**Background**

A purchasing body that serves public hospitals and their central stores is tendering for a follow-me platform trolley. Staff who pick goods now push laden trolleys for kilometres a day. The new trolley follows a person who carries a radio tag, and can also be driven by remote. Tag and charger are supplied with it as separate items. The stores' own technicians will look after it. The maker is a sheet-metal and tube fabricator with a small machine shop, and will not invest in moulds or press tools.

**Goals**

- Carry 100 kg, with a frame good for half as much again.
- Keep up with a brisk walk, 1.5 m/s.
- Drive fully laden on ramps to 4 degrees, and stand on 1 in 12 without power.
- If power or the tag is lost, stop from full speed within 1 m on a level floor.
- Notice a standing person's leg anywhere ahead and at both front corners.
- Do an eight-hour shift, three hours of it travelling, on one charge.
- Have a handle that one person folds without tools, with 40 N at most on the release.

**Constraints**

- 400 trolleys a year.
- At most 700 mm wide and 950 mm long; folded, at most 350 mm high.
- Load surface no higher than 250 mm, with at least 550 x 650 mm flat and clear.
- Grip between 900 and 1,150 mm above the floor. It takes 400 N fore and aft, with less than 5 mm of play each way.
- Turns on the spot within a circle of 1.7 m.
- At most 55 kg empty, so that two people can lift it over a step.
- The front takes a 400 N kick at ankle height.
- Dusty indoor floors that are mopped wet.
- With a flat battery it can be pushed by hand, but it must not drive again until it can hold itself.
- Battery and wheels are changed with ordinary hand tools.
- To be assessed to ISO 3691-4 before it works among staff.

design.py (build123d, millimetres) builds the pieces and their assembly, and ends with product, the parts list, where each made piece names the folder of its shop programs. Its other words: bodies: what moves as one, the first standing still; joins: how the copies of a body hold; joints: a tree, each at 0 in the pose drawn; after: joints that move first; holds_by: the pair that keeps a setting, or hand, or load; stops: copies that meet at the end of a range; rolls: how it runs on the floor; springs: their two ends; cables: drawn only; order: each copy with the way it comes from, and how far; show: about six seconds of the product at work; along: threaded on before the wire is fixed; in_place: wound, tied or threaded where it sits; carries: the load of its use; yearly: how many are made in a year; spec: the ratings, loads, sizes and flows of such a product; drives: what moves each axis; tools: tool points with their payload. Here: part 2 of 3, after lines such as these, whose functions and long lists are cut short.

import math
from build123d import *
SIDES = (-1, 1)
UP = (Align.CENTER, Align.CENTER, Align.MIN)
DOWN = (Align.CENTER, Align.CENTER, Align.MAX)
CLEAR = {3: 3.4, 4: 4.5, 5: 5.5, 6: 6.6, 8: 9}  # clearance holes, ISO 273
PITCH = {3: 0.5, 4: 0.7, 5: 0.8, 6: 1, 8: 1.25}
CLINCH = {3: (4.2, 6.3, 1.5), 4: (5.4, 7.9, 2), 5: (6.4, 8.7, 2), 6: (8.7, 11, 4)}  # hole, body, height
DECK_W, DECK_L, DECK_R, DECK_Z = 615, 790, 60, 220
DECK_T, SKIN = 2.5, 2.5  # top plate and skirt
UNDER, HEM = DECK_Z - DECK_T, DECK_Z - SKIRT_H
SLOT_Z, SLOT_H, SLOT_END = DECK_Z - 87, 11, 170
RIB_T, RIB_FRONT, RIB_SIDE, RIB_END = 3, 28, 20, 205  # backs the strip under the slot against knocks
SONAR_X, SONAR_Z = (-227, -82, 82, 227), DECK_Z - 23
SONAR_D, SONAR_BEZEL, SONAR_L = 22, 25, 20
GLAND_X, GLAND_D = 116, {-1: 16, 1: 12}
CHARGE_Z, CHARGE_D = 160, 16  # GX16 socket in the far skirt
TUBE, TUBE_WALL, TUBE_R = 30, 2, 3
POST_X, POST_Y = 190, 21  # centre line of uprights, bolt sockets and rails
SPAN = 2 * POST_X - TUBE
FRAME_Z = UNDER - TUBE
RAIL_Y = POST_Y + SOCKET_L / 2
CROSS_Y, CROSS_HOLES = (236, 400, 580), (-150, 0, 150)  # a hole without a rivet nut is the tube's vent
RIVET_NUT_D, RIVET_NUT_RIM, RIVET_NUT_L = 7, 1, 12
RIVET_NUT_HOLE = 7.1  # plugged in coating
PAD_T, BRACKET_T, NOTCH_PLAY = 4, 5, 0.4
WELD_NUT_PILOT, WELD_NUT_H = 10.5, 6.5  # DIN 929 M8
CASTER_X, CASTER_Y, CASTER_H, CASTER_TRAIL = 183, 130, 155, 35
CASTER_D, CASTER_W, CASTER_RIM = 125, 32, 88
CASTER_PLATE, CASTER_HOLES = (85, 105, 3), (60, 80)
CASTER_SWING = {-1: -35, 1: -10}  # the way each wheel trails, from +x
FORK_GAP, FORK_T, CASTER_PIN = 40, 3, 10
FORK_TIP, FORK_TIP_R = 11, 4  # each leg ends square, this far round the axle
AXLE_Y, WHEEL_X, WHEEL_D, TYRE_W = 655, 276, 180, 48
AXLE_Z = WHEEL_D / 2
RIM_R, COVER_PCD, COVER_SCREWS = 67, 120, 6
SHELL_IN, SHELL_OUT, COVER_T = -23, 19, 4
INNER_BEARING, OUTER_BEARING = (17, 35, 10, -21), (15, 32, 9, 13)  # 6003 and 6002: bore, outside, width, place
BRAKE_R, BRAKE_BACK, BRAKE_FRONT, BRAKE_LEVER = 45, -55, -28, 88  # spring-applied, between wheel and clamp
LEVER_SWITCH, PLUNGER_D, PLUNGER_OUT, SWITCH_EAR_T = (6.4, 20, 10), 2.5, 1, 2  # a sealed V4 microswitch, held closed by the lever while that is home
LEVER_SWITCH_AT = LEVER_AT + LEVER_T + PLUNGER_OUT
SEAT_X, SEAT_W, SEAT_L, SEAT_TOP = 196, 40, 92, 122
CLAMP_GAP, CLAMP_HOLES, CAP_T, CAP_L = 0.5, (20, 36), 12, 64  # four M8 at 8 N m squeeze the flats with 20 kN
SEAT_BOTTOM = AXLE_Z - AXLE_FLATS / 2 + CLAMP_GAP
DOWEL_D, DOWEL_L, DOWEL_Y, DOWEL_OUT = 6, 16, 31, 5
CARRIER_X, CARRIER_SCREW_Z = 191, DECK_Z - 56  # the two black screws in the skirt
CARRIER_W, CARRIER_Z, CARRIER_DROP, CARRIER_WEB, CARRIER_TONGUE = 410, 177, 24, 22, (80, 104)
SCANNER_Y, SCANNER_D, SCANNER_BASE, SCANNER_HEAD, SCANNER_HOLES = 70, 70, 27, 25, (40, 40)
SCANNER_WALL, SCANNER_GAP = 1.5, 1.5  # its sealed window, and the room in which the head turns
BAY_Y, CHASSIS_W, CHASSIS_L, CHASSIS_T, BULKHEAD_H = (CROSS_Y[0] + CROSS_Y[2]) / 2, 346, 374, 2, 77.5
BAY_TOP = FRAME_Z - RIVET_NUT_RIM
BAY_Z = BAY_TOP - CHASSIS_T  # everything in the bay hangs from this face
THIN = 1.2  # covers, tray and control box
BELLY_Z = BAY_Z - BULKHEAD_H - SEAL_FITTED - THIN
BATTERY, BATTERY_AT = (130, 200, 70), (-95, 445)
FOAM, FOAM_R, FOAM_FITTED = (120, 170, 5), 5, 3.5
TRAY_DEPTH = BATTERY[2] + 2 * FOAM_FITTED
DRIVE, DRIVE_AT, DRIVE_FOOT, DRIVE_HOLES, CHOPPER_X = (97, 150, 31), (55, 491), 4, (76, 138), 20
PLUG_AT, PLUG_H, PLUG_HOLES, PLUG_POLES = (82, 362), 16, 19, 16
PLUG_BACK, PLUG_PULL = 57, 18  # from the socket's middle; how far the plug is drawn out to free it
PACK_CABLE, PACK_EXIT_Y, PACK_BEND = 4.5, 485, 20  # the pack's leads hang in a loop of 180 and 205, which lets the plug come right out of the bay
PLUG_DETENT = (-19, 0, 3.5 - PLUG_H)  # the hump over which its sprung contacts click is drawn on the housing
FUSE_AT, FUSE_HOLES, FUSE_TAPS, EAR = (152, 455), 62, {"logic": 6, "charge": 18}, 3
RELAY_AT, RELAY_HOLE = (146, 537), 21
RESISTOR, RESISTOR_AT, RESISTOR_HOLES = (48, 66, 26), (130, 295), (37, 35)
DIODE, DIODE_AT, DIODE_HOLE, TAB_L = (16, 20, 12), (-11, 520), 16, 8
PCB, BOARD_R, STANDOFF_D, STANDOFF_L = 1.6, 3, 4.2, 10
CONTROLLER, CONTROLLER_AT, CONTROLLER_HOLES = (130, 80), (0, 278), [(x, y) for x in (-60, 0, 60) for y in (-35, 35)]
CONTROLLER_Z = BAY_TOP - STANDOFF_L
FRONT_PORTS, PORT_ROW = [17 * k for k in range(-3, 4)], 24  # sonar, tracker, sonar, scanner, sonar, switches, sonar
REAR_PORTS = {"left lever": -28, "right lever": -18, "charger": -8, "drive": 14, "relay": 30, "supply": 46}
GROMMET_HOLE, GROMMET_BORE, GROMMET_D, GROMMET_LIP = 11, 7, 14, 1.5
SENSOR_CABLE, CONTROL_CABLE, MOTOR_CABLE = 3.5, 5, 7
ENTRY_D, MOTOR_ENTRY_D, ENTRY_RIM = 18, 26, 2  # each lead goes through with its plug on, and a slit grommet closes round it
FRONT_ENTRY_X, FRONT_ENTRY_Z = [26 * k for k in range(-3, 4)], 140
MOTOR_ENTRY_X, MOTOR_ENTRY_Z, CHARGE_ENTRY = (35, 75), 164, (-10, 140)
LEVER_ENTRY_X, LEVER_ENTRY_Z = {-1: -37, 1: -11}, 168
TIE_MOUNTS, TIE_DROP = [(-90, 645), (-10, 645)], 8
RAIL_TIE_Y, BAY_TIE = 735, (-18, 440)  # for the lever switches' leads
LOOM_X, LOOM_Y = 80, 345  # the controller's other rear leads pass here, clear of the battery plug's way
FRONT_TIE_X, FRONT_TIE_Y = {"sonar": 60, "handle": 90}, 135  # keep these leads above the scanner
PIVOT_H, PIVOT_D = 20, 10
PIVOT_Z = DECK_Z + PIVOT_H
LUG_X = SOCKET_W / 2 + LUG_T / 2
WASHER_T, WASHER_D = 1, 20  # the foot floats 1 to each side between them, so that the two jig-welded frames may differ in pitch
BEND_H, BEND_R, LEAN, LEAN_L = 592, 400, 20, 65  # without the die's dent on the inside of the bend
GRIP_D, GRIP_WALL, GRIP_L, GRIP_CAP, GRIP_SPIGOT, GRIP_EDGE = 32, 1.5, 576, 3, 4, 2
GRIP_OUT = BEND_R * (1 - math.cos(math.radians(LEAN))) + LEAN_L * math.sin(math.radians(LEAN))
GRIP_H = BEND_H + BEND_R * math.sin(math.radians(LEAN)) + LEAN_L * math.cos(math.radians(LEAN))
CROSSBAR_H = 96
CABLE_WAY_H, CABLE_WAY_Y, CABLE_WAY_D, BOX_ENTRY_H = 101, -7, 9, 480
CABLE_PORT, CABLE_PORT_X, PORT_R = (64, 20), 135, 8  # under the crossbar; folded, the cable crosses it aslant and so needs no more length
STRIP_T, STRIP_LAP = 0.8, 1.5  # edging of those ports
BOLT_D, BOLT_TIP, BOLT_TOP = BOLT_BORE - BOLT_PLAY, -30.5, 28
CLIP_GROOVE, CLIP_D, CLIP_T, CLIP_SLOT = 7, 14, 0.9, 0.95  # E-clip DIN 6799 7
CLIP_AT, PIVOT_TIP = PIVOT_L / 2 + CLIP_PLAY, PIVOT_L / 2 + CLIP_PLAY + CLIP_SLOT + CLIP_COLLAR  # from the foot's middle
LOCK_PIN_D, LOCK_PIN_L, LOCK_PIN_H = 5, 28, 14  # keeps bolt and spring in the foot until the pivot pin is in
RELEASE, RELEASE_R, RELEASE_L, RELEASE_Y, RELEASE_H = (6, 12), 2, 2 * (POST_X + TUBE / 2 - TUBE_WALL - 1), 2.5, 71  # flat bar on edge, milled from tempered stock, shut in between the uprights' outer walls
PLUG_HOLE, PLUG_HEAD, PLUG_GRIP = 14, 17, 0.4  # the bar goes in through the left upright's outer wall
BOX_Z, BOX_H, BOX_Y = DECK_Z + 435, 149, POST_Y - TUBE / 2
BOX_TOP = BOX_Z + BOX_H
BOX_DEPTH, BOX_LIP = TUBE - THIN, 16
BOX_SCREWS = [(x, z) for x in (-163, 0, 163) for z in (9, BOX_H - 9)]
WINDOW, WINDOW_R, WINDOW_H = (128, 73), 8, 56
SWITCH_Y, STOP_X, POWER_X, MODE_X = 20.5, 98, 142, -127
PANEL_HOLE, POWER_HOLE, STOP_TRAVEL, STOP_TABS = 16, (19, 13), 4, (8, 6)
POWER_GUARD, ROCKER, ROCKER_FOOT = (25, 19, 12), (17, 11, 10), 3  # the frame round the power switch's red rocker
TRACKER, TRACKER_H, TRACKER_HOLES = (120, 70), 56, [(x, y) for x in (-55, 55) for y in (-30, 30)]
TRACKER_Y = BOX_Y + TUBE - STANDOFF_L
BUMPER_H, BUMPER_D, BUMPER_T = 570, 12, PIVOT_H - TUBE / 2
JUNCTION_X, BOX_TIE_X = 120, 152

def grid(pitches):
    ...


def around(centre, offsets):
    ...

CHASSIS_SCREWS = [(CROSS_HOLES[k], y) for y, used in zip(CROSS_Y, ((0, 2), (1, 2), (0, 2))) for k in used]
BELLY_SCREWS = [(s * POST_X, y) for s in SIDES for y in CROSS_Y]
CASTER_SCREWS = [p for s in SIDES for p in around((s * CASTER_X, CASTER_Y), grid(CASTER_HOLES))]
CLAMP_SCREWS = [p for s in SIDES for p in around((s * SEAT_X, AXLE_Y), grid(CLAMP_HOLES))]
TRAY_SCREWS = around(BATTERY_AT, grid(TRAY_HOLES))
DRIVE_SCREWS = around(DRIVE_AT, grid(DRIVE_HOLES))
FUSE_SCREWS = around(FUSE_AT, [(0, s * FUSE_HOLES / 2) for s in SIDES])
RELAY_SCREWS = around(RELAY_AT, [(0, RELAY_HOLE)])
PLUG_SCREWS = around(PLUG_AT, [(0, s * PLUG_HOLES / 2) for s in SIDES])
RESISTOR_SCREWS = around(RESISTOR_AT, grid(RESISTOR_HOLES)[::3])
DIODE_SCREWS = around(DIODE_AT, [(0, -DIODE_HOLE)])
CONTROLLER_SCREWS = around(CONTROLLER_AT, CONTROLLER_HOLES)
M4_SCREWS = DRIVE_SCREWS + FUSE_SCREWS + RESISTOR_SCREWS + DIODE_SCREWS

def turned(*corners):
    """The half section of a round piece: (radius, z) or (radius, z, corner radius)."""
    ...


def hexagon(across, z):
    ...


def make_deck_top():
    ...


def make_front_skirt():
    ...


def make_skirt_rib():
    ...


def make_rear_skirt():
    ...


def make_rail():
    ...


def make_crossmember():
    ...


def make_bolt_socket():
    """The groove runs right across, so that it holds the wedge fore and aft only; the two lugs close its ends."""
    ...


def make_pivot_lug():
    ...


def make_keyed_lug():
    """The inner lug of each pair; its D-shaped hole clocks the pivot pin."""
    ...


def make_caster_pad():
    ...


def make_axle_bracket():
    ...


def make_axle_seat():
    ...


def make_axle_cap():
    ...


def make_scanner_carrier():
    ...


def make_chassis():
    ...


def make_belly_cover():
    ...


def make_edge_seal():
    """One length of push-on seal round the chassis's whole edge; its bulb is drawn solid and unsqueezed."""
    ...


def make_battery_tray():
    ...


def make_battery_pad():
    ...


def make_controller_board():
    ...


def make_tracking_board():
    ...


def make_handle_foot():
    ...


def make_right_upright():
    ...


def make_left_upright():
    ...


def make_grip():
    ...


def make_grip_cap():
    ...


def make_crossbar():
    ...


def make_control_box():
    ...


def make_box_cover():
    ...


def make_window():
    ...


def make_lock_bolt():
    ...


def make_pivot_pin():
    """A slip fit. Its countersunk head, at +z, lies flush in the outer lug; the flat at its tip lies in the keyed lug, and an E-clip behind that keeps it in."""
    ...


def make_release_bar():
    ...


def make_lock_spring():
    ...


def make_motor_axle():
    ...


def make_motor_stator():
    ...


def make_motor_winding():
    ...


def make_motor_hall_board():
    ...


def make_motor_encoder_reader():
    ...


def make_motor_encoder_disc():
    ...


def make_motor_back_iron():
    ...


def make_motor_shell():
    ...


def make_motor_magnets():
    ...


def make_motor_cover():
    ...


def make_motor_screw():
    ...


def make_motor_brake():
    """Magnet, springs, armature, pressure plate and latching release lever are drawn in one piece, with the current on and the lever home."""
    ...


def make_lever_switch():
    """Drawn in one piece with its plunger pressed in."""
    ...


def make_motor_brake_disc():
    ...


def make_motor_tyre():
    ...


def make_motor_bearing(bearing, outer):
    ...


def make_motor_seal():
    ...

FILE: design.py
# The caster, bought as one unit; its origin is the middle of the plate's top, and the wheel trails toward +x

def make_caster_plate():
    t = CASTER_PLATE[2]
    with BuildPart() as plate:
        with BuildSketch():
            RectangleRounded(*CASTER_PLATE[:2], 8)
            with GridLocations(*CASTER_HOLES, 2, 2):
                Circle(CLEAR[8] / 2, mode=Mode.SUBTRACT)
        extrude(amount=-t)
        revolve(turned((0, -t), (35, -t), (33, -8), (6, -8), (6, -14.1), (18, -14.1), (16, -18), (0, -18)))  # upper race, kingpin and lower race
    return plate.part


def make_caster_fork():
    axle = CASTER_D / 2 - CASTER_H
    with BuildPart() as fork:
        revolve(turned((6.05, -8.05), (36, -8.05, 3), (36, -14.05), (6.05, -14.05)))
        with BuildSketch(Plane.XZ.offset(FORK_GAP / 2)) as leg:
            Polygon((-27, -14.05), (-27, -24), (CASTER_TRAIL - FORK_TIP, axle - FORK_TIP), (CASTER_TRAIL + FORK_TIP, axle - FORK_TIP), (CASTER_TRAIL + FORK_TIP, -50), (27, -14.05), align=None)
            fillet(leg.vertices().group_by(Axis.Y)[0], FORK_TIP_R)
            with Locations((CASTER_TRAIL, axle)):
                Circle(CASTER_PIN / 2, mode=Mode.SUBTRACT)
        extrude(amount=FORK_T, dir=(0, -1, 0))
        mirror(about=Plane.XZ)
    return fork.part


def make_caster_axle():
    out = FORK_GAP / 2 + FORK_T
    with BuildPart() as axle:
        Cylinder(CASTER_PIN / 2, 2 * out + 14)
        extrude(hexagon(14, out), amount=5)
        extrude(hexagon(14, -out), amount=-5)
    return axle.part


def make_caster_hub():
    r, half, boss = CASTER_RIM / 2, CASTER_W / 2, FORK_GAP / 2 - 0.1
    face = [(CASTER_PIN / 2 + 0.05, boss), (11, boss), (13, half + 1), (r - 4, half - 3), (r - 2, half), (r, half)]
    with BuildPart() as hub:
        revolve(turned(*face, *[(x, -z) for x, z in face[::-1]]))
        slope = math.degrees(math.atan2(4, r - 17))
        with PolarLocations((r + 9) / 2, 12):  # low ribs on both faces
            with Locations(*[Location((0, 0, s * (half - 4.7)), (0, 90 + s * slope, 0)) for s in SIDES]):
                Cylinder(4, r - 19)
    return hub.part


def make_caster_tread():
    half = CASTER_W / 2
    with BuildPart() as tread:
        revolve(turned((CASTER_RIM / 2, -half), (CASTER_D / 2, -half, 8), (CASTER_D / 2, half, 8), (CASTER_RIM / 2, half)))
    return tread.part


# Bought electrics; what hangs in the bay has its mounting face on z = 0

def make_scanner_base():
    with BuildPart() as base:
        revolve(turned((0, 0), (SCANNER_D / 2, 0), (SCANNER_D / 2, -SCANNER_BASE), (6.05, -SCANNER_BASE), (6.05, 12 - SCANNER_BASE), (0, 12 - SCANNER_BASE)))
        with Locations((0, SCANNER_D / 2, -12)):  # socket
            Box(12, 8, 6)
        with GridLocations(*SCANNER_HOLES, 2, 2):
            Hole(1.5, 6)
    return base.part


def make_scanner_head():
    r, top = SCANNER_D / 2 - SCANNER_WALL - SCANNER_GAP, -SCANNER_BASE - 0.05
    with BuildPart() as head:
        revolve(turned((0, top + 11), (6, top + 11), (6, top), (r, top), (r, top - SCANNER_HEAD, 3), (0, top - SCANNER_HEAD)))
        with Locations(*[(s * 11, -r, SLOT_Z - CARRIER_Z) for s in SIDES]):  # laser and lens
            Cylinder(4.5, 12, rotation=(90, 0, 0), mode=Mode.SUBTRACT)
    return head.part


def make_scanner_window():
    r, floor = SCANNER_D / 2, -SCANNER_BASE - SCANNER_HEAD - SCANNER_GAP
    with BuildPart() as window:
        revolve(turned((0, floor - SCANNER_WALL), (r, floor - SCANNER_WALL, 4), (r, -SCANNER_BASE), (r - SCANNER_WALL, -SCANNER_BASE), (r - SCANNER_WALL, floor, 2.5), (0, floor)))
    return window.part


def make_sonar():
    r = SONAR_D / 2
    with BuildPart() as sonar:
        revolve(turned((0, 1.2), (7.5, 1.2), (8, 1.5), (SONAR_BEZEL / 2, 1.5, 1), (SONAR_BEZEL / 2, 0), (r, 0), (r, -SKIN), (r + 0.6, -SKIN), (r, -SKIN - 4), (r - 1, 4 - SONAR_L), (4, 4 - SONAR_L), (4, -SONAR_L), (0, -SONAR_L)))
    return sonar.part


def make_battery():
    with BuildPart() as battery:
        Box(*BATTERY, align=DOWN)
        fillet(battery.edges(), 4)
    return battery.part


def make_servo_drive():
    wide, long, high = DRIVE
    body = DRIVE_HOLES[1] - 12
    with BuildPart() as drive:
        Box(wide, long, DRIVE_FOOT, align=DOWN)
        Box(wide, body, high - 6, align=DOWN)
        with Locations((0, 0, 6 - high)):  # cooling fins
            with GridLocations(9.5, 0, 11, 1):
                Box(2, body, 6, align=DOWN)
        with Locations(*[(x - DRIVE_AT[0], body / 2, MOTOR_ENTRY_Z - BAY_Z) for x in MOTOR_ENTRY_X]):  # motor plugs
            Box(22, 24, 12)
        with Locations((wide / 2, -20, -15)):  # supply terminals
            Box(20, 60, 14)
        with Locations((0, -body / 2, -15), (CHOPPER_X, -body / 2, -15)):  # plugs for CAN and enable, and for the brake resistor
            Box(12, 16, 8)
        with GridLocations(*DRIVE_HOLES, 2, 2):
            Hole(CLEAR[4] / 2)
    return drive.part


def make_brake_resistor():
    wide, long, high = RESISTOR
    with BuildPart() as resistor:
        Box(wide, long, EAR, align=DOWN)
        Box(high - 2, long, high, align=DOWN)
        with Locations(*[(0, s * long / 2, -high / 2) for s in SIDES]):  # terminals
            Cylinder(2, 2 * TAB_L, rotation=(90, 0, 0))
        with Locations(*grid(RESISTOR_HOLES)[::3]):
            Hole(CLEAR[4] / 2)
    return resistor.part


def make_charge_diode():
    wide, long, high = DIODE
    with BuildPart() as diode:
        Box(*DIODE, align=DOWN)
        with Locations((0, -DIODE_HOLE, 0)):
            Box(wide, 2 * DIODE_HOLE - long, EAR, align=DOWN)
            Hole(CLEAR[4] / 2)
        with Locations(*[(0, s * long / 4, -high) for s in SIDES]):
            Box(6.3, 0.8, TAB_L, align=DOWN)
    return diode.part


def make_power_socket():
    with BuildPart() as socket:
        Box(48, 37, PLUG_H, align=DOWN)
        with Locations((-24, 0, -2)):
            Box(30, 33, PLUG_H - 4, align=DOWN, mode=Mode.SUBTRACT)
        with Locations(PLUG_DETENT):
            Cylinder(2, 20, rotation=(90, 0, 0), mode=Mode.SUBTRACT)
        with GridLocations(0, PLUG_HOLES, 1, 2):
            Hole(CLEAR[3] / 2)
    return socket.part


def make_battery_plug():
    with BuildPart() as plug:
        with Locations((-(PLUG_BACK + 24) / 2, 0, 0)):
            Box(PLUG_BACK - 24, 37, PLUG_H, align=DOWN)
        with Locations((-16.5, 0, -2)):
            Box(15, 33, PLUG_H - 4, align=DOWN)
        with Locations(PLUG_DETENT):
            Cylinder(2, 20, rotation=(90, 0, 0))
    return plug.part


def make_fuse_holder():
    with BuildPart() as holder:
        with BuildSketch():
            SlotCenterToCenter(FUSE_HOLES, 12, rotation=90)
        extrude(amount=-EAR)
        with BuildSketch():
            RectangleRounded(24, 50, 3)
        extrude(amount=-22)
        with Locations((0, 0, -22)):  # ISO 8820-3 type C blade fuses
            with GridLocations(0, 14, 1, 3):
                Box(19.1, 5.1, 8, align=DOWN)
        with Locations(*[(-15, y, -10) for y in FUSE_TAPS.values()]):  # tabs of the two small ways
            Box(6, 6.3, 0.8)
        with GridLocations(0, FUSE_HOLES, 1, 2):
            Hole(CLEAR[4] / 2)
    return holder.part


def make_relay():
    with BuildPart() as relay:
        Box(28, 25, 28, align=DOWN)
        with Locations((0, RELAY_HOLE - 1, 0)):
            Box(16, 16, EAR, align=DOWN)
        with Locations((-8, -18, -15), (8, -18, -15)):  # contacts 87 and 30
            Box(0.8, 11, 6.3)
        with Locations((0, -18, -7), (0, -18, -23)):  # coil, 85 and 86
            Box(6.3, 11, 0.8)
        with Locations((0, RELAY_HOLE, 0)):
            Hole(CLEAR[5] / 2)
    return relay.part


def make_charge_socket():
    with BuildPart() as socket:
        revolve(turned((0, 7), (10, 7, 2), (10, 0), (CHARGE_D / 2, 0), (CHARGE_D / 2, -10), (6, -10), (6, -16), (0, -16)))
    return socket.part


def make_stop_switch():
    with BuildPart() as switch:
        revolve(turned((0, 16), (11, 16), (11, 0), (PANEL_HOLE / 2, 0), (PANEL_HOLE / 2, -10), (7.4, -10), (7.4, -28), (0, -28)))
        with Locations(*[(x, y, -28) for x, y in grid(STOP_TABS)]):
            Box(0.6, 2.8, 7, align=DOWN)
    return switch.part


def make_stop_button():
    with BuildPart() as button:
        revolve(turned((11.05, 12), (12, 12), (13, 19), (15, 20), (15, 25.5, 1.5), (8, 27), (0, 27), (0, 16 + STOP_TRAVEL), (11.05, 16 + STOP_TRAVEL)))
    return button.part


def make_power_switch():
    wide, deep = POWER_HOLE
    with BuildPart() as switch:
        with BuildSketch():
            RectangleRounded(*POWER_GUARD[:2], 2)
        extrude(amount=POWER_GUARD[2])
        with Locations((0, 0, ROCKER_FOOT)):  # the rocker's well
            Box(ROCKER[0] + 1, ROCKER[1] + 1, POWER_GUARD[2], align=UP, mode=Mode.SUBTRACT)
        with Locations((0, 0, POWER_GUARD[2])):  # the frame is lower before and behind it
            Box(ROCKER[0] + 1, POWER_GUARD[1], ROCKER_FOOT, align=DOWN, mode=Mode.SUBTRACT)
        Box(wide, deep, 14, align=DOWN)
        with BuildSketch(Plane.XZ):  # barbs
            Polygon((-wide / 2 - 0.6, -THIN), (-wide / 2, -7), (wide / 2, -7), (wide / 2 + 0.6, -THIN), align=None)
        extrude(amount=3, both=True)
        with Locations((-4, 0, -14), (4, 0, -14)):
            Box(0.8, 4.8, 7, align=DOWN)
    return switch.part


def make_power_rocker():
    wide, deep, high = ROCKER
    with BuildPart() as rocker:
        with BuildSketch(Plane.YZ.offset(-wide / 2)):
            Polygon((-deep / 2, 0), (deep / 2, 0), (deep / 2, high - 3), (0, high - 3), (-deep / 2, high), align=None)
        extrude(amount=wide)
    return rocker.part


def make_mode_rocker():
    r = PANEL_HOLE / 2
    with BuildPart() as rocker:
        with BuildSketch(Plane.XZ):
            Polygon((-8, 2), (8, 2), (4, 6), (0, 4.2), align=None)
        extrude(amount=8, both=True)
        Cylinder(r, 20, mode=Mode.INTERSECT)
        revolve(turned((0, 2), (11.5, 2, 1.2), (11.5, 0), (r, 0), (r, -THIN), (r + 0.6, -THIN), (r, -6), (r - 0.5, -15), (0, -15)))
        with Locations(*[(x, 0, -15) for x in (-5, 0, 5)]):
            Box(0.8, 4.8, 7, align=DOWN)
    return rocker.part


def make_switch_plug():
    with BuildPart() as plug:
        Box(26, 12, 16)
        fillet(plug.edges().filter_by(Axis.X), 1)
    return plug.part


def make_gland(d):
    across, cap, shoulder, high = {12: (15, 8.35, 16, 22), 16: (19, 10.6, 19, 25)}[d]
    bore, seal, neck = d / 2 - 3, CONTROL_CABLE / 2, 0.4 * across
    with BuildPart() as gland:
        revolve(turned((bore, -8), (d / 2, -8), (d / 2, 0), (neck, 0), (neck, 5.5), (cap, 5.5), (cap, shoulder), (cap - 0.5, shoulder + 1), (neck, high), (seal, high), (seal, shoulder - 6), (bore, shoulder - 6)))
        extrude(hexagon(across, 0), amount=3.5)
        Cylinder(bore, 10, mode=Mode.SUBTRACT)
    return gland.part


def make_grommet(bore, hole, rim):
    half, out = TUBE_WALL / 2, TUBE_WALL / 2 + GROMMET_LIP
    side = [(bore / 2, out), (rim / 2, out, 1), (rim / 2, half), (hole / 2, half)]
    with BuildPart() as grommet:
        revolve(turned(*side, *[(c[0], -c[1], *c[2:]) for c in side[::-1]]))
    return grommet.part


def make_port_edging():
    long, wide = CABLE_PORT
    with BuildPart() as edging:
        for out, half in ((STRIP_LAP, TUBE_WALL / 2 + STRIP_T), (-STRIP_T, TUBE_WALL)):
            with BuildSketch():
                RectangleRounded(long + 2 * out, wide + 2 * out, PORT_R + out)
            extrude(amount=half, both=True, mode=Mode.ADD if out > 0 else Mode.SUBTRACT)
        with BuildSketch():  # the channel for the wall
            Rectangle(2 * long, 2 * wide)
            RectangleRounded(long, wide, PORT_R, mode=Mode.SUBTRACT)
        extrude(amount=TUBE_WALL / 2, both=True, mode=Mode.SUBTRACT)
    return edging.part


def make_hole_plug():
    """It ends flush with the inside of the wall, so that the release bar slides past it."""
    r = (PLUG_HOLE + PLUG_GRIP) / 2
    with BuildPart() as plug:
        revolve(turned((0, 0.8), (PLUG_HEAD / 2 - 1, 0.8), (PLUG_HEAD / 2, 0), (r, 0), (r, 0.3 - TUBE_WALL), (r - 0.3, -TUBE_WALL), (0, -TUBE_WALL)))
    return plug.part


def make_tie_mount(cable):
    with BuildPart() as mount:
        Box(20, 20, 2, align=DOWN)
        with Locations((0, 0, -TIE_DROP)):
            Cylinder(6.5, 5, rotation=(0, 90, 0))
            Cylinder(cable / 2, 5, rotation=(0, 90, 0), mode=Mode.SUBTRACT)
    return mount.part


# Standard parts

def make_cap_screw(d, length):
    with BuildPart() as screw:
        revolve(turned((0, -length), (d / 2 - 0.6, -length), (d / 2, 0.6 - length), (d / 2, 0), (0.75 * d + 0.5, 0), (0.75 * d + 0.5, 0.9 * d), (0.65 * d + 0.6, d), (0, d)))
        extrude(hexagon(0.75 * d, d), amount=-0.55 * d, mode=Mode.SUBTRACT)
    return screw.part


def make_button_screw(d, length):
    head, high, key = {3: (5.7, 1.65, 2), 4: (7.6, 2.2, 2.5), 5: (9.5, 2.75, 3), 6: (10.5, 3.3, 4)}[d]
    with BuildPart() as screw:
        with BuildSketch(Plane.XZ):
            with BuildLine():
                Polyline((0.65 * key, high), (0, high), (0, -length), (0.4 * d, -length), (d / 2, 0.1 * d - length), (d / 2, 0), (head / 2, 0), (head / 2, 0.15 * high))
                RadiusArc((0.65 * key, high), (head / 2, 0.15 * high), 0.55 * head)
            make_face()
        revolve()
        extrude(hexagon(key, high), amount=-0.6 * high, mode=Mode.SUBTRACT)
    return screw.part


def make_clinch_nut(d):
    hole, body, high = CLINCH[d]
    with BuildPart() as nut:
        revolve(turned((d / 2, -0.9), (hole / 2, -0.9), (hole / 2, 0), (body / 2, 0), (body / 2, high), (d / 2, high)))
    return nut.part


def make_weld_nut():
    with BuildPart() as nut:
        extrude(hexagon(14, 0), amount=WELD_NUT_H)
        Cylinder(WELD_NUT_PILOT / 2, 0.9, align=DOWN)
        Hole(4)
    return nut.part


def make_rivet_nut():
    """Drawn as set, swollen to its hole, without the bulge behind the wall."""
    r, hole = RIVET_NUT_D / 2, RIVET_NUT_HOLE / 2
    with BuildPart() as nut:
        revolve(turned((2.7, -RIVET_NUT_RIM), (5, -RIVET_NUT_RIM), (5, 0), (hole, 0), (hole, TUBE_WALL), (r, 2 * TUBE_WALL), (r, RIVET_NUT_L), (2.5, RIVET_NUT_L), (2.5, 4), (2.7, 4)))
    return nut.part


def make_panel_nut(d, across, high):
    with BuildPart() as nut:
        extrude(hexagon(across, 0), amount=high)
        Hole(d / 2)
    return nut.part


def make_sleeve(bore, outside, length):
    with BuildPart() as sleeve:
        revolve(turned((bore / 2, 0), (outside / 2, 0), (outside / 2, length), (bore / 2, length)))
    return sleeve.part


def make_pin(d, length, bore=0):
    lead = d / 10
    with BuildPart() as pin:
        revolve(turned((bore / 2, 0), (d / 2 - lead, 0), (d / 2, lead), (d / 2, length - lead), (d / 2 - lead, length), (bore / 2, length)))
    return pin.part


def make_e_clip():
    with BuildPart() as clip:
        with BuildSketch():
            Circle(CLIP_D / 2)
            Circle(CLIP_GROOVE / 2, mode=Mode.SUBTRACT)
            Rectangle(CLIP_D, 0.85 * CLIP_GROOVE, align=(Align.MIN, Align.CENTER), mode=Mode.SUBTRACT)
        extrude(amount=CLIP_T)
    return clip.part


def make_bumper():
    with BuildPart() as bumper:
        revolve(turned((0, -BUMPER_T), (BUMPER_D / 2 - 1, -BUMPER_T), (BUMPER_D / 2, 0), (0, 0)))
    return bumper.part


# Where things stand; a turn is named by the way a piece's own z then points
TO_FRONT, TO_REAR, TO_RIGHT, TO_FLOOR = (90, 0, 0), (-90, 0, 0), (0, 90, 0), (180, 0, 0)
HALF_TURN = {-1: (0, 0, 180), 1: (0, 0, 0)}
MOTORS = [Location((s * WHEEL_X, AXLE_Y, AXLE_Z), (0, s * 90, 0)) for s in SIDES]
CASTERS = [Location((s * CASTER_X, CASTER_Y, CASTER_H)) for s in SIDES]
FORKS = [place * Rot(0, 0, CASTER_SWING[s]) for s, place in zip(SIDES, CASTERS)]
CASTER_WHEELS = [place * Location((CASTER_TRAIL, 0, CASTER_D / 2 - CASTER_H), TO_FRONT) for place in FORKS]
GRIP_Y, GRIP_Z = POST_Y - GRIP_OUT, DECK_Z + GRIP_H
BOX_BACK = BOX_Y + BOX_DEPTH
BAY_FRONT, BAY_REAR = (BAY_Y + s * (CHASSIS_L - CHASSIS_T) / 2 for s in SIDES)
TRAY_FLOOR = BAY_Z - TRAY_DEPTH
BOX_ENTRY_Z = DECK_Z + BOX_ENTRY_H
ENTRIES = {"Sensor grommet": (SENSOR_CABLE, ENTRY_D), "Grommet": (CONTROL_CABLE, ENTRY_D), "Drive grommet": (MOTOR_CABLE, MOTOR_ENTRY_D)}

if __name__ == "__main__":
    rail, crossmember, bolt_socket, pivot_lug, keyed_lug = make_rail(), make_crossmember(), make_bolt_socket(), make_pivot_lug(), make_keyed_lug()
    caster_pad, axle_bracket, axle_seat, axle_cap = make_caster_pad(), make_axle_bracket(), make_axle_seat(), make_axle_cap()
    battery_pad, grip_cap, handle_foot = make_battery_pad(), make_grip_cap(), make_handle_foot()
    lock_bolt, lock_spring, pivot_pin, e_clip = make_lock_bolt(), make_lock_spring(), make_pivot_pin(), make_e_clip()
    axle, stator, winding, hall_board, reader = make_motor_axle(), make_motor_stator(), make_motor_winding(), make_motor_hall_board(), make_motor_encoder_reader()
    shell, back_iron, magnets, motor_cover, motor_screw, tyre = make_motor_shell(), make_motor_back_iron(), make_motor_magnets(), make_motor_cover(), make_motor_screw(), make_motor_tyre()
    disc, seal, brake, brake_disc, lever_switch = make_motor_encoder_disc(), make_motor_seal(), make_motor_brake(), make_motor_brake_disc(), make_lever_switch()
    inner_race, inner_bearing, outer_race, outer_bearing = (make_motor_bearing(b, outer) for b in (INNER_BEARING, OUTER_BEARING) for outer in (False, True))
    caster_plate, fork, caster_axle, hub, tread = make_caster_plate(), make_caster_fork(), make_caster_axle(), make_caster_hub(), make_caster_tread()
    sonar, tie_mount, box_tie, bumper = make_sonar(), make_tie_mount(MOTOR_CABLE), make_tie_mount(CONTROL_CABLE), make_bumper()
    grommet, bush, edging = make_grommet(GROMMET_BORE, GROMMET_HOLE, GROMMET_D), make_grommet(CONTROL_CABLE, CABLE_WAY_D, 11.5), make_port_edging()
    membrane = {d: make_grommet(d, hole, hole + 2 * ENTRY_RIM) for d, hole in ENTRIES.values()}
    weld_nut, rivet_nut, panel_nut = make_weld_nut(), make_rivet_nut(), make_panel_nut(PANEL_HOLE, 19, 3)
    clinch = {d: make_clinch_nut(d) for d in CLINCH}
    standoff, pivot_washer = make_sleeve(3, STANDOFF_D, STANDOFF_L), make_sleeve(PIVOT_D + 1, WASHER_D, WASHER_T)
    dowel, lock_pin = make_pin(DOWEL_D, DOWEL_L), make_pin(LOCK_PIN_D, LOCK_PIN_L, 3)
    m8x16, m8x65 = make_cap_screw(8, 16), make_cap_screw(8, 65)
    m3x6, m3x20, m4x6, m4x8, m4x10, m5x8, m5x12, m6x10 = (make_button_screw(*size) for size in ((3, 6), (3, 20), (4, 6), (4, 8), (4, 10), (5, 8), (5, 12), (6, 10)))

    assembly = Compound(children=[
        Location((0, 0, UNDER)) * make_deck_top(),  # Deck top-1
        Location((0, 0, HEM)) * make_front_skirt(),  # Front skirt-1
        Location((0, 0, HEM)) * make_rear_skirt(),  # Rear skirt-1
        Location((0, 0, SLOT_Z - SLOT_H / 2 - RIB_T)) * make_skirt_rib(),  # Skirt rib-1
        *[Location((s * POST_X, RAIL_Y, UNDER - TUBE / 2)) * rail for s in SIDES],  # Rail
        *[Location((0, y, UNDER - TUBE / 2)) * crossmember for y in CROSS_Y],  # Crossmember
        *[Location((s * POST_X, POST_Y, UNDER)) * bolt_socket for s in SIDES],  # Bolt socket
        *[Location((s * (POST_X + LUG_X), POST_Y, PIVOT_Z), HALF_TURN[s]) * pivot_lug for s in SIDES],  # Pivot lug
        *[Location((s * (POST_X - LUG_X), POST_Y, PIVOT_Z)) * keyed_lug for s in SIDES],  # Keyed lug
        *[Location((s * CASTER_X, CASTER_Y, CASTER_H), HALF_TURN[s]) * caster_pad for s in SIDES],  # Caster pad
        *[Location((s * SEAT_X, AXLE_Y, SEAT_TOP), HALF_TURN[s]) * axle_bracket for s in SIDES],  # Axle bracket
        *[Location((x, y, CASTER_H + PAD_T)) * weld_nut for x, y in CASTER_SCREWS],  # Weld nut
        *[Location((x, y, SEAT_TOP + BRACKET_T)) * weld_nut for x, y in CLAMP_SCREWS],  # Weld nut
        *[Location((x, y, FRAME_Z)) * rivet_nut for x, y in CHASSIS_SCREWS + BELLY_SCREWS],  # Rivet nut

        *[place * axle for place in MOTORS],  # Motor axle
        *[place * stator for place in MOTORS],  # Motor stator
        *[place * winding for place in MOTORS],  # Motor winding
        *[place * hall_board for place in MOTORS],  # Motor Hall board
        *[place * reader for place in MOTORS],  # Motor encoder reader
        *[place * Location((0, 0, INNER_BEARING[3])) * inner_race for place in MOTORS],  # Motor bearing 6003 inner ring
        *[place * Location((0, 0, INNER_BEARING[3])) * inner_bearing for place in MOTORS],  # Motor bearing 6003 outer ring
        *[place * Location((0, 0, OUTER_BEARING[3])) * outer_race for place in MOTORS],  # Motor bearing 6002 inner ring
        *[place * Location((0, 0, OUTER_BEARING[3])) * outer_bearing for place in MOTORS],  # Motor bearing 6002 outer ring
        *[place * shell for place in MOTORS],  # Motor shell
        *[place * back_iron for place in MOTORS],  # Motor back iron
        *[place * magnets for place in MOTORS],  # Motor magnet ring
        *[place * disc for place in MOTORS],  # Motor encoder disc
        *[place * seal for place in MOTORS],  # Motor seal
        *[place * motor_cover for place in MOTORS],  # Motor cover
        *[place * Rot(0, 0, 360 / COVER_SCREWS * k) * Location((COVER_PCD / 2, 0, SHELL_OUT + COVER_T - 1.5)) * motor_screw for place in MOTORS for k in range(COVER_SCREWS)],  # Motor cover screw
        *[place * tyre for place in MOTORS],  # Motor tyre
        *[place * brake for place in MOTORS],  # Motor brake
        *[place * brake_disc for place in MOTORS],  # Motor brake disc
        *[place * lever_switch for place in MOTORS],  # Brake lever switch
        *[Location((s * SEAT_X, AXLE_Y, SEAT_BOTTOM)) * axle_seat for s in SIDES],  # Axle seat
        *[Location((s * SEAT_X, AXLE_Y + k * DOWEL_Y, SEAT_TOP + DOWEL_OUT - DOWEL_L)) * dowel for s in SIDES for k in SIDES],  # Seat dowel
        *[Location((s * SEAT_X, AXLE_Y, SEAT_BOTTOM - CLAMP_GAP - CAP_T / 2)) * axle_cap for s in SIDES],  # Axle cap
        *[Location((x, y, SEAT_BOTTOM - CLAMP_GAP - CAP_T), TO_FLOOR) * m8x65 for x, y in CLAMP_SCREWS],  # Clamp screw

        *[place * caster_plate for place in CASTERS],  # Caster plate
        *[place * fork for place in FORKS],  # Caster fork
        *[place * caster_axle for place in CASTER_WHEELS],  # Caster axle
        *[place * hub for place in CASTER_WHEELS],  # Caster hub
        *[place * tread for place in CASTER_WHEELS],  # Caster tread
        *[Location((x, y, CASTER_H - CASTER_PLATE[2]), TO_FLOOR) * m8x16 for x, y in CASTER_SCREWS],  # Caster screw

        *[Location((x, 0, SONAR_Z), TO_FRONT) * sonar for x in SONAR_X],  # Ultrasonic sensor
        Location((0, SKIN, CARRIER_Z)) * make_scanner_carrier(),  # Scanner carrier-1
        *[Location((s * CARRIER_X, 2 * SKIN, CARRIER_SCREW_Z), TO_REAR) * clinch[6] for s in SIDES],  # Carrier nut
        *[Location((s * CARRIER_X, 0, CARRIER_SCREW_Z), TO_FRONT) * m6x10 for s in SIDES],  # Carrier screw
        Location((0, SCANNER_Y, CARRIER_Z)) * make_scanner_base(),  # Scanner base-1
        Location((0, SCANNER_Y, CARRIER_Z)) * make_scanner_head(),  # Scanner head-1
        Location((0, SCANNER_Y, CARRIER_Z)) * make_scanner_window(),  # Scanner window-1
        *[Location((x, y, CARRIER_Z + SKIN)) * m3x6 for x, y in around((0, SCANNER_Y), grid(SCANNER_HOLES))],  # Scanner screw
        Location((-GLAND_X, POST_Y, DECK_Z)) * make_gland(GLAND_D[-1]),  # Cable gland-1
        Location((-GLAND_X, POST_Y, UNDER), TO_FLOOR) * make_panel_nut(GLAND_D[-1], 20, 5),  # Gland nut-1
        Location((GLAND_X, POST_Y, DECK_Z)) * make_gland(GLAND_D[1]),  # Small cable gland-1
        Location((GLAND_X, POST_Y, UNDER), TO_FLOOR) * make_panel_nut(GLAND_D[1], 17, 5),  # Small gland nut-1
        Location((0, DECK_L, CHARGE_Z), TO_REAR) * make_charge_socket(),  # Charge socket-1
        Location((0, DECK_L - SKIN, CHARGE_Z), TO_FRONT) * panel_nut,  # Panel nut-1
        *[Location((x, y, UNDER)) * tie_mount for x, y in TIE_MOUNTS],  # Cable tie mount
        *[Location((s * x, FRONT_TIE_Y, UNDER), (0, 0, 90)) * tie_mount for s in SIDES for x in FRONT_TIE_X.values()],  # Cable tie mount
        *[Location((s * POST_X, RAIL_TIE_Y, FRAME_Z)) * tie_mount for s in SIDES],  # Cable tie mount

        Location((0, BAY_Y, BAY_Z)) * make_chassis(),  # Chassis-1
        Location((0, BAY_Y, BAY_Z)) * make_edge_seal(),  # Edge seal-1
        *[Location((x, y, BAY_Z), TO_FLOOR) * m5x12 for x, y in CHASSIS_SCREWS],  # Chassis screw
        *[Location((x, y, BAY_TOP)) * clinch[5] for x, y in TRAY_SCREWS + RELAY_SCREWS],  # Chassis nut M5
        *[Location((x, y, BAY_TOP)) * clinch[4] for x, y in M4_SCREWS],  # Chassis nut M4
        *[Location((x, y, BAY_TOP)) * clinch[3] for x, y in PLUG_SCREWS],  # Chassis nut M3

        *[Location((x, y, BAY_TOP), TO_FLOOR) * standoff for x, y in CONTROLLER_SCREWS],  # Controller standoff
        *[Location((FRONT_ENTRY_X[k], BAY_FRONT, FRONT_ENTRY_Z), TO_FRONT) * membrane[SENSOR_CABLE] for k in (0, 2, 3, 4, 6)],  # Sensor grommet
        *[Location((x, BAY_REAR, LEVER_ENTRY_Z), TO_FRONT) * membrane[SENSOR_CABLE] for x in LEVER_ENTRY_X.values()],  # Sensor grommet
        Location((*BAY_TIE, BAY_Z), (0, 0, 90)) * tie_mount,  # Cable tie mount-9
        *[Location((FRONT_ENTRY_X[k], BAY_FRONT, FRONT_ENTRY_Z), TO_FRONT) * membrane[CONTROL_CABLE] for k in (1, 5)],  # Grommet
        Location((CHARGE_ENTRY[0], BAY_REAR, CHARGE_ENTRY[1]), TO_FRONT) * membrane[CONTROL_CABLE],  # Grommet-3
        *[Location((x, BAY_REAR, MOTOR_ENTRY_Z), TO_FRONT) * membrane[MOTOR_CABLE] for x in MOTOR_ENTRY_X],  # Drive grommet
        Location((*CONTROLLER_AT, CONTROLLER_Z), TO_FLOOR) * make_controller_board(),  # Controller board-1
        *[Location((x, y, CONTROLLER_Z - PCB), TO_FLOOR) * m3x6 for x, y in CONTROLLER_SCREWS],  # Controller screw
        Location((*DRIVE_AT, BAY_Z)) * make_servo_drive(),  # Servo drive-1
        *[Location((x, y, BAY_Z - DRIVE_FOOT), TO_FLOOR) * m4x10 for x, y in DRIVE_SCREWS],  # Drive screw
        Location((*FUSE_AT, BAY_Z)) * make_fuse_holder(),  # Fuse holder-1
        *[Location((x, y, BAY_Z - EAR), TO_FLOOR) * m4x8 for x, y in FUSE_SCREWS],  # Fuse screw
        Location((*RELAY_AT, BAY_Z)) * make_relay(),  # Power relay-1
        Location((*RELAY_SCREWS[0], BAY_Z - EAR), TO_FLOOR) * m5x8,  # Relay screw-1
        Location((*RESISTOR_AT, BAY_Z)) * make_brake_resistor(),  # Brake resistor-1
        *[Location((x, y, BAY_Z - EAR), TO_FLOOR) * m4x8 for x, y in RESISTOR_SCREWS],  # Resistor screw
        Location((*DIODE_AT, BAY_Z)) * make_charge_diode(),  # Charge diode-1
        Location((*DIODE_SCREWS[0], BAY_Z - EAR), TO_FLOOR) * m4x8,  # Diode screw-1
        Location((*PLUG_AT, BAY_Z)) * make_power_socket(),  # Power socket-1
        Location((*PLUG_AT, BAY_Z)) * make_battery_plug(),  # Battery plug-1
        *[Location((x, y, BAY_Z - PLUG_H), TO_FLOOR) * m3x20 for x, y in PLUG_SCREWS],  # Socket screw
        Location((*BATTERY_AT, BAY_Z - FOAM_FITTED)) * make_battery(),  # Battery-1
        *[Location((*BATTERY_AT, z)) * battery_pad for z in (BAY_Z - FOAM[2], TRAY_FLOOR)],  # Battery pad
        Location((*BATTERY_AT, BAY_Z)) * make_battery_tray(),  # Battery tray-1
        *[Location((x, y, BAY_Z - THIN), TO_FLOOR) * m5x8 for x, y in TRAY_SCREWS],  # Tray screw
        Location((0, BAY_Y, BELLY_Z)) * make_belly_cover(),  # Belly cover-1
        *[Location((x, y, BAY_TOP - THIN), TO_FLOOR) * m5x12 for x, y in BELLY_SCREWS],  # Belly screw

        Location((-POST_X, POST_Y, DECK_Z)) * make_left_upright(),  # Left upright-1
        Location((POST_X, POST_Y, DECK_Z)) * make_right_upright(),  # Right upright-1
        *[Location((s * POST_X, POST_Y, DECK_Z)) * handle_foot for s in SIDES],  # Handle foot
        Location((0, GRIP_Y, GRIP_Z), (LEAN, 0, 0)) * make_grip(),  # Grip-1
        *[Location((s * (GRIP_L / 2 - GRIP_CAP), GRIP_Y, GRIP_Z), (0, s * 90, 0)) * grip_cap for s in SIDES],  # Grip cap
        Location((0, POST_Y, DECK_Z + CROSSBAR_H)) * make_crossbar(),  # Crossbar-1
        *[Location((s * CABLE_PORT_X, POST_Y, DECK_Z + CROSSBAR_H - (TUBE - TUBE_WALL) / 2)) * edging for s in SIDES],  # Port edging
        *[Location((s * (SPAN + TUBE_WALL) / 2, POST_Y, BOX_ENTRY_Z), TO_RIGHT) * grommet for s in SIDES],  # Handle grommet
        *[Location((s * (SPAN + TUBE_WALL) / 2, POST_Y + CABLE_WAY_Y, DECK_Z + CABLE_WAY_H), TO_RIGHT) * bush for s in SIDES],  # Cable bush
        Location((0, BOX_Y, BOX_Z)) * make_control_box(),  # Control box-1
        *[Location((x, BOX_BACK - THIN, BOX_Z + z), TO_FRONT) * clinch[4] for x, z in BOX_SCREWS],  # Box nut
        Location((0, BOX_Y + THIN, BOX_Z + WINDOW_H), TO_FRONT) * make_window(),  # Window-1
        Location((STOP_X, SWITCH_Y, BOX_TOP)) * make_stop_switch(),  # Stop switch-1
        Location((STOP_X, SWITCH_Y, BOX_TOP)) * make_stop_button(),  # Stop button-1
        Location((STOP_X, SWITCH_Y, BOX_TOP - THIN), TO_FLOOR) * panel_nut,  # Panel nut-2
        Location((POWER_X, SWITCH_Y, BOX_TOP)) * make_power_switch(),  # Power switch-1
        Location((POWER_X, SWITCH_Y, BOX_TOP + ROCKER_FOOT)) * make_power_rocker(),  # Power rocker-1
        Location((MODE_X, SWITCH_Y, BOX_TOP)) * make_mode_rocker(),  # Mode switch-1
        Location((JUNCTION_X, BOX_Y + THIN + 6, BOX_ENTRY_Z)) * make_switch_plug(),  # Switch plug-1
        *[Location((s * BOX_TIE_X, BOX_Y + THIN, BOX_ENTRY_Z), TO_FRONT) * box_tie for s in SIDES],  # Box tie mount
        Location((0, BOX_BACK, BOX_Z)) * make_box_cover(),  # Box cover-1
        *[Location((x, BOX_BACK + THIN, BOX_Z + z), TO_REAR) * m4x6 for x, z in BOX_SCREWS],  # Box screw
        *[Location((x, BOX_BACK + THIN, BOX_Z + TRACKER_H + z), TO_FRONT) * standoff for x, z in TRACKER_HOLES],  # Tracker standoff
        Location((0, TRACKER_Y, BOX_Z + TRACKER_H), TO_FRONT) * make_tracking_board(),  # Tracking board-1
        *[Location((x, TRACKER_Y - PCB, BOX_Z + TRACKER_H + z), TO_FRONT) * m3x6 for x, z in TRACKER_HOLES],  # Tracker screw
        *[Location((s * POST_X, POST_Y + TUBE / 2, DECK_Z + BUMPER_H), TO_FRONT) * bumper for s in SIDES],  # Bumper
        *[Location((s * POST_X, POST_Y, PIVOT_Z)) * lock_bolt for s in SIDES],  # Lock bolt
        *[Location((s * POST_X - LOCK_PIN_L / 2, POST_Y, PIVOT_Z + LOCK_PIN_H), TO_RIGHT) * lock_pin for s in SIDES],  # Lock pin
        *[Location((s * POST_X, POST_Y, PIVOT_Z + BOLT_TOP)) * lock_spring for s in SIDES],  # Lock spring
        Location((0, POST_Y + RELEASE_Y, PIVOT_Z + RELEASE_H)) * make_release_bar(),  # Release bar-1
        Location((-POST_X - TUBE / 2, POST_Y + RELEASE_Y, PIVOT_Z + RELEASE_H), (0, -90, 0)) * make_hole_plug(),  # Hole plug-1
        *[Location((s * POST_X, POST_Y, PIVOT_Z), (0, s * 90, 0)) * pivot_pin for s in SIDES],  # Pivot pin
        *[Location((s * (POST_X - CLIP_AT - CLIP_SLOT / 2) - CLIP_T / 2, POST_Y, PIVOT_Z), TO_RIGHT) * e_clip for s in SIDES],  # Pivot clip
        *[Location((s * POST_X + k * TUBE / 2, POST_Y, PIVOT_Z), (0, k * 90, 0)) * pivot_washer for s in SIDES for k in SIDES],  # Pivot washer
    ])


def copies(name, *numbers):
    """Names of copies: copies("Rail", 2) is the first two, copies("Rail", 3, 4) the third to the fourth."""
    first, last = numbers if len(numbers) > 1 else (1, numbers[0])
    return [f"{name}-{k}" for k in range(first, last + 1)]


def made(name, material, finish, **more):
    return {name: {"folder": name.lower().replace(" ", "_"), "material": material, "finish": finish, **more}}


def bought(name, finish, material, grams, *threads):
    return {"bought": name, "finish": finish, "material": material, "grams": grams, **({"threads": list(threads)} if threads else {})}


def thread(male, d, pitch, start, end, at=(0, 0)):
    return {"male": male, "d": d, "pitch": pitch, "from": [*at, start], "to": [*at, end]}


def put(names, way, travel, **more):
    return {"put": [names] if isinstance(names, str) else names, "from": way, "travel": travel, **more}


def joined(names, other, how):
    return [[name, other, how] for name in names]


def cable(d, finish, *stops):
    """Each stop is (point, direction), on the frame unless a body is named before it."""
    body, through = "frame", []
    for stop in stops:
        if isinstance(stop, str):
            body = stop
        else:
            through.append([body, list(stop[0]), list(stop[1])])
    return {"d": d, "finish": finish, "through": through}


ORANGE, GREY, BLACK, ZINC = "#e2300c paint", "#666b6d paint", "black plastic", "zinc steel"
S235, S355, DC01 = "mild steel S235", "structural steel S355", "steel DC01"
LEFT, RIGHT, FRONT, REAR, BELOW, ABOVE = [-1, 0, 0], [1, 0, 0], [0, -1, 0], [0, 1, 0], [0, 0, -1], [0, 0, 1]
HANDS = {-1: "left", 1: "right"}
NUMBER = {-1: 1, 1: 2}

HUB_MOTOR = "brushless hub servo motor 24 V 150 W with 180 mm solid tyre, N38SH magnets, 21 turns a tooth, Hall sensors, 1024-line encoder and spring-applied 10 N m brake with hand release and lever switch, IP54"
MOTOR_FIXED = {"Motor axle": ("steel", "steel", 195), "Motor stator": ("dark steel", "electrical steel M400-50A", 720), "Motor winding": ("copper", "copper", 380), "Motor Hall board": ("green plastic", "FR4", 5),
               "Motor encoder reader": (BLACK, "PC", 5), "Motor bearing 6003 inner ring": ("steel", "steel", 13), "Motor bearing 6002 inner ring": ("steel", "steel", 10), "Motor brake": ("black paint", "steel", 850),
               "Brake lever switch": (BLACK, "PBT-GF30", 5)}
MOTOR_TURNING = {"Motor shell": ("black paint", "aluminium", 650), "Motor back iron": ("steel", S235, 250), "Motor magnet ring": ("nickel", "neodymium", 175), "Motor encoder disc": ("steel", "stainless steel", 12), "Motor seal": ("black rubber", "rubber NBR", 4),
                 "Motor bearing 6003 outer ring": ("steel", "steel", 26), "Motor bearing 6002 outer ring": ("steel", "steel", 20), "Motor cover": ("black paint", "aluminium", 200), "Motor tyre": ("black rubber", "rubber NR", 620),
                 "Motor brake disc": ("dark steel", "aluminium", 50)}
CASTER = "swivel caster 125 x 32, 100 kg, double ball race, ball-bearing wheel"
CASTER_PARTS = {"Caster plate": ("black paint", "steel", 340), "Caster fork": ("black paint", "steel", 370), "Caster axle": (ZINC, "steel", 50), "Caster hub": ("#cfccc0 plastic", "PP", 170), "Caster tread": ("black rubber", "rubber NR", 220)}
SCANNER = "2D laser scanner, 360 degrees, 12 m, 5 V 2 W, sealed to IP65 behind an infrared window, with its own spindle motor and M3 brass inserts"
STOP = "emergency stop switch 16 mm, latching mushroom, two normally closed contacts, 24 V 3 A"
POWER_SWITCH = "sealed snap-in rocker switch 19 x 13 with guard frame, 24 V 6 A"


def motor_copies(side, parts):
    return [f"{name}-{NUMBER[side]}" for name in parts]


def motor_screws(side):
    return copies("Motor cover screw", (NUMBER[side] - 1) * COVER_SCREWS + 1, NUMBER[side] * COVER_SCREWS)


def controller_port(x, row):
    """The back of a plug on the controller, which hangs face down."""
    return (CONTROLLER_AT[0] + x, CONTROLLER_AT[1] + row * PORT_ROW, CONTROLLER_Z - PCB - 6), BELOW


def to_front(port):
    """From a front socket of the controller out through the bulkhead."""
    x = FRONT_ENTRY_X[port]
    return controller_port(FRONT_PORTS[port], -1), ((x, BAY_FRONT + 4, FRONT_ENTRY_Z), FRONT), ((x, BAY_FRONT - 4, FRONT_ENTRY_Z), FRONT)


def front_tie(s, lead):
    return (s * FRONT_TIE_X[lead], FRONT_TIE_Y, UNDER - TIE_DROP), FRONT


def to_rear_port(x, lane, drop):
    """Past the battery plug, this far under the chassis, to a rear socket of the controller."""
    (_, y, z), _ = controller_port(x, 1)
    return ((LOOM_X + lane, LOOM_Y, BAY_Z - drop), FRONT), ((CONTROLLER_AT[0] + x, y, z), ABOVE)


def along_pack(x, lane, drop):
    """Through the tie beside the battery, above its leads, to a rear socket of the controller."""
    (_, y, z), _ = controller_port(x, 1)
    beside = BATTERY_AT[0] + BATTERY[0] / 2 + 6 + lane
    return (((beside, DIODE_AT[1] + DIODE[1] / 2, BAY_Z - drop), FRONT), ((beside, DIODE_AT[1] - DIODE_HOLE, BAY_Z - drop), FRONT), ((BAY_TIE[0] + lane, BAY_TIE[1], BAY_Z - drop), FRONT),
            ((beside, y + 20, z - 12 - drop), FRONT), ((CONTROLLER_AT[0] + x, y, z), ABOVE))


def lever_lead(s):
    """From a brake's lever switch, up behind the axle bracket and under the rail, to the controller."""
    x, y, bend = s * (WHEEL_X + LEVER_SWITCH_AT + LEVER_SWITCH[2] / 2), AXLE_Y + BRAKE_R + LEVER_SWITCH[1], 6 * SENSOR_CABLE
    tie, entry = FRAME_Z - TIE_DROP, LEVER_ENTRY_X[s]
    return (((x, y, AXLE_Z), REAR), ((x, RAIL_TIE_Y, AXLE_Z + RAIL_TIE_Y - y), ABOVE), ((x, RAIL_TIE_Y, tie - bend), ABOVE), ((x - s * bend, RAIL_TIE_Y, tie), [-s, 0, 0]), ((s * POST_X, RAIL_TIE_Y, tie), [-s, 0, 0]),
            ((entry, BAY_REAR + 4, LEVER_ENTRY_Z), FRONT), ((entry, BAY_REAR - 4, LEVER_ENTRY_Z), FRONT), *along_pack(REAR_PORTS[f"{HANDS[s]} lever"], s * SENSOR_CABLE / 2, TIE_DROP))


def pack_lead(k):
    """From the plug's back, down in a slack loop and along the pack to its far half; k = 1 is the inner lead of the loop."""
    x, y, z = on(PLUG_AT, -PLUG_BACK, k * PLUG_POLES / 2, -PLUG_H / 2)
    bend, side = PACK_BEND + (1 - k) * PLUG_POLES / 2, BATTERY_AT[0] + BATTERY[0] / 2
    low = z - PACK_BEND - bend
    return (((x, y, z), LEFT), ((x - PACK_BEND, y, z - PACK_BEND), BELOW), ((x - PACK_BEND, y + bend, low), REAR), ((x - PACK_BEND, PACK_EXIT_Y - 2 * PACK_BEND, low + PLUG_POLES / 2), REAR),
            ((side, PACK_EXIT_Y, low + PLUG_POLES), LEFT))


def to_box(s):
    """From the controller through bulkhead, gland, crossbar and upright into the control box. Gland and bush grip it, with the same length between them upright and folded."""
    lane, way, bend, out, back = POST_Y + CABLE_WAY_Y, DECK_Z + CABLE_WAY_H, 4 * CONTROL_CABLE, [s, 0, 0], [-s, 0, 0]
    return (*to_front(3 + 2 * s), front_tie(s, "handle"), ((s * GLAND_X, POST_Y + 45, UNDER - 28), FRONT), ((s * GLAND_X, POST_Y + 21, UNDER - 28), FRONT), ((s * GLAND_X, POST_Y, UNDER - 7), ABOVE), ((s * GLAND_X, POST_Y, DECK_Z + 25), ABOVE),
            "handle", ((s * (GLAND_X - 3), lane + 1, way - bend), ABOVE), ((s * (GLAND_X - 3 + bend), lane, way), out), ((s * (SPAN / 2 - 4), lane, way), out), ((s * (SPAN / 2 + 3), lane, way), out), ((s * (POST_X + 8), lane, way + bend), ABOVE),
            ((s * (POST_X + 8), POST_Y, BOX_ENTRY_Z - bend), ABOVE), ((s * (SPAN / 2 + 3), POST_Y, BOX_ENTRY_Z), back), ((s * BOX_TIE_X, BOX_Y + THIN + TIE_DROP, BOX_ENTRY_Z), back))


def on(centre, x, y, z):
    """A point of a unit that hangs in the bay."""
    return centre[0] + x, centre[1] + y, BAY_Z + z


RED_WIRE, BLACK_WIRE = "red rubber", "black rubber"
DRIVE_SIDE, DRIVE_END = DRIVE[0] / 2 + 10, DRIVE_HOLES[1] / 2 - 6
CHARGE_SPLIT = (CHARGE_ENTRY[0], BAY_REAR - 30, CHARGE_ENTRY[1])  # where the charging lead's three cores part
DIODE_TAB = -DIODE[2] - TAB_L
JUNCTION_Y = BOX_Y + THIN + 6
TRACKER_FACE, TRACKER_Z = TRACKER_Y - PCB - 3, BOX_Z + TRACKER_H

product = {
    "name": "Follow-me platform trolley",
    "yearly": 400,
    # The radio tag and the charger come loose with the trolley and are left out
    "pieces": {
        **made("Deck top", S355, ORANGE), **made("Front skirt", S355, ORANGE), **made("Rear skirt", S355, ORANGE),
        **made("Skirt rib", S235, "black paint"), **made("Rail", S235, ORANGE), **made("Crossmember", S235, ORANGE), **made("Bolt socket", S235, ORANGE), **made("Pivot lug", S235, ORANGE), **made("Keyed lug", S235, ORANGE),
        **made("Caster pad", S235, ORANGE), **made("Axle bracket", S235, ORANGE),
        **made("Axle seat", "aluminium 6061-T6", "black anodised aluminium"), **made("Axle cap", S355, ZINC), **made("Scanner carrier", DC01, "black paint"),
        **made("Chassis", "aluminium 5052-H32", "aluminium"), **made("Belly cover", DC01, "black paint"), **made("Battery tray", "galvanised steel DX51D", ZINC), **made("Battery pad", "foam", "black foam"),
        **made("Controller board", "FR4", "green plastic"), **made("Tracking board", "FR4", "blue plastic"),
        **made("Left upright", S235, GREY), **made("Right upright", S235, GREY), **made("Grip", S235, GREY), **made("Grip cap", S235, GREY), **made("Crossbar", S235, GREY), **made("Handle foot", S355, GREY),
        **made("Control box", DC01, GREY), **made("Box cover", DC01, GREY), **made("Window", "acrylic", BLACK),
        **made("Lock bolt", "alloy steel 42CrMo4", "blackened steel"), **made("Lock spring", "spring steel", "blackened steel"),
        **made("Pivot pin", "alloy steel 42CrMo4", "blackened steel"), **made("Release bar", "alloy steel 42CrMo4", "blackened steel"),

        **{name: bought(HUB_MOTOR, *look) for name, look in {**MOTOR_FIXED, **MOTOR_TURNING, "Motor cover screw": (ZINC, "steel", 1.5)}.items()},
        **{name: bought(CASTER, *look) for name, look in CASTER_PARTS.items()},
        "Scanner base": bought(SCANNER, BLACK, "ABS", 120, *[thread(False, 3, PITCH[3], 0, -6, at) for at in grid(SCANNER_HOLES)]),
        "Scanner head": bought(SCANNER, BLACK, "ABS", 60),
        "Scanner window": bought(SCANNER, BLACK, "PC", 18),
        "Ultrasonic sensor": bought("sealed snap-in ultrasonic range sensor 22 mm, 5 V 0.1 W, with lead", BLACK, "ABS", 15),
        "Battery": bought("lithium-ion battery pack 24 V 20 Ah, 30 A, with protection board, thermistor and flexible silicone leads", "blue plastic", "PVC", 3500),
        "Servo drive": bought("two-channel hub servo drive 24 V, 2 x 15 A, CAN, with enable input, two brake outputs and brake chopper; 2200 uF, 3 W idle", "dark grey paint", "aluminium", 430),
        "Brake resistor": bought("aluminium-housed wirewound resistor 4 ohm 100 W", "aluminium", "aluminium", 115),
        "Charge diode": bought("Schottky diode 45 V 10 A in an insulated housing with tabs", BLACK, "PBT-GF30", 10),
        "Power relay": bought("power relay 24 V 40 A with mounting tab", BLACK, "PA6", 40),
        "Fuse holder": bought("three-way blade fuse holder 32 V with common input, and fuses of 30 A, 5 A and 3 A", BLACK, "PA6", 45),
        "Power socket": bought("keyed two-pole battery connector 50 A, fixed half", "#4f6fd0 plastic", "PC", 35),
        "Battery plug": bought("keyed two-pole battery connector 50 A, on the pack's leads", "#4f6fd0 plastic", "PC", 35),
        "Charge socket": bought("GX16 three-pole charging socket 5 A with rubber cap", BLACK, "zinc", 15, thread(True, CHARGE_D, 1, 0, -10)),
        "Stop switch": bought(STOP, "#f0b410 plastic", "PA6", 14, thread(True, PANEL_HOLE, 1, 0, -10)),
        "Stop button": bought(STOP, "#c0141e plastic", "PA6", 6),
        # Each rocker is drawn fast in its housing
        "Power switch": bought(POWER_SWITCH, BLACK, "PA6", 6),
        "Power rocker": bought(POWER_SWITCH, "#c0141e plastic", "PC", 2),
        "Mode switch": bought("round snap-in rocker switch 16 mm, on-off-on, 24 V 3 A", BLACK, "PA6", 6),
        "Switch plug": bought("keyed five-pole wire connector 5 A with adhesive base", "white plastic", "PA6", 6),
        "Cable gland": {"bought": "GLAND M16", "finish": BLACK},
        "Small cable gland": {"bought": "GLAND M12", "finish": BLACK},
        **{name: bought(f"gland locknut M{d} x 1.5", BLACK, "PA6", 1, thread(False, d, 1.5, 0, 5)) for name, d in zip(("Gland nut", "Small gland nut"), GLAND_D.values())},
        "Panel nut": bought("panel nut M16 x 1", "nickel", "brass", 3, thread(False, PANEL_HOLE, 1, 0, 3)),
        **{name: bought(f"slit membrane grommet, hole {hole} mm, cable {d:g} mm", "black rubber", "rubber EPDM", 2) for name, (d, hole) in ENTRIES.items()},
        "Edge seal": bought("push-on edge seal for 2 mm sheet with EPDM sponge bulb and butyl in its channel, 1.75 m", "black foam", "foam", 45),
        "Handle grommet": bought("rubber grommet 7 x 11 x 2", "black rubber", "rubber EPDM", 0.6),
        "Cable bush": bought("split strain-relief grommet 5 x 9 x 2", "black rubber", "TPE", 0.4),
        "Port edging": bought("continuous grommet strip for 2 mm sheet, 155 long", "black rubber", "rubber EPDM", 1),
        "Hole plug": bought(f"ribbed push-in blanking plug {PLUG_HOLE} x {TUBE_WALL}", "#666b6d plastic", "TPE", 0.3),
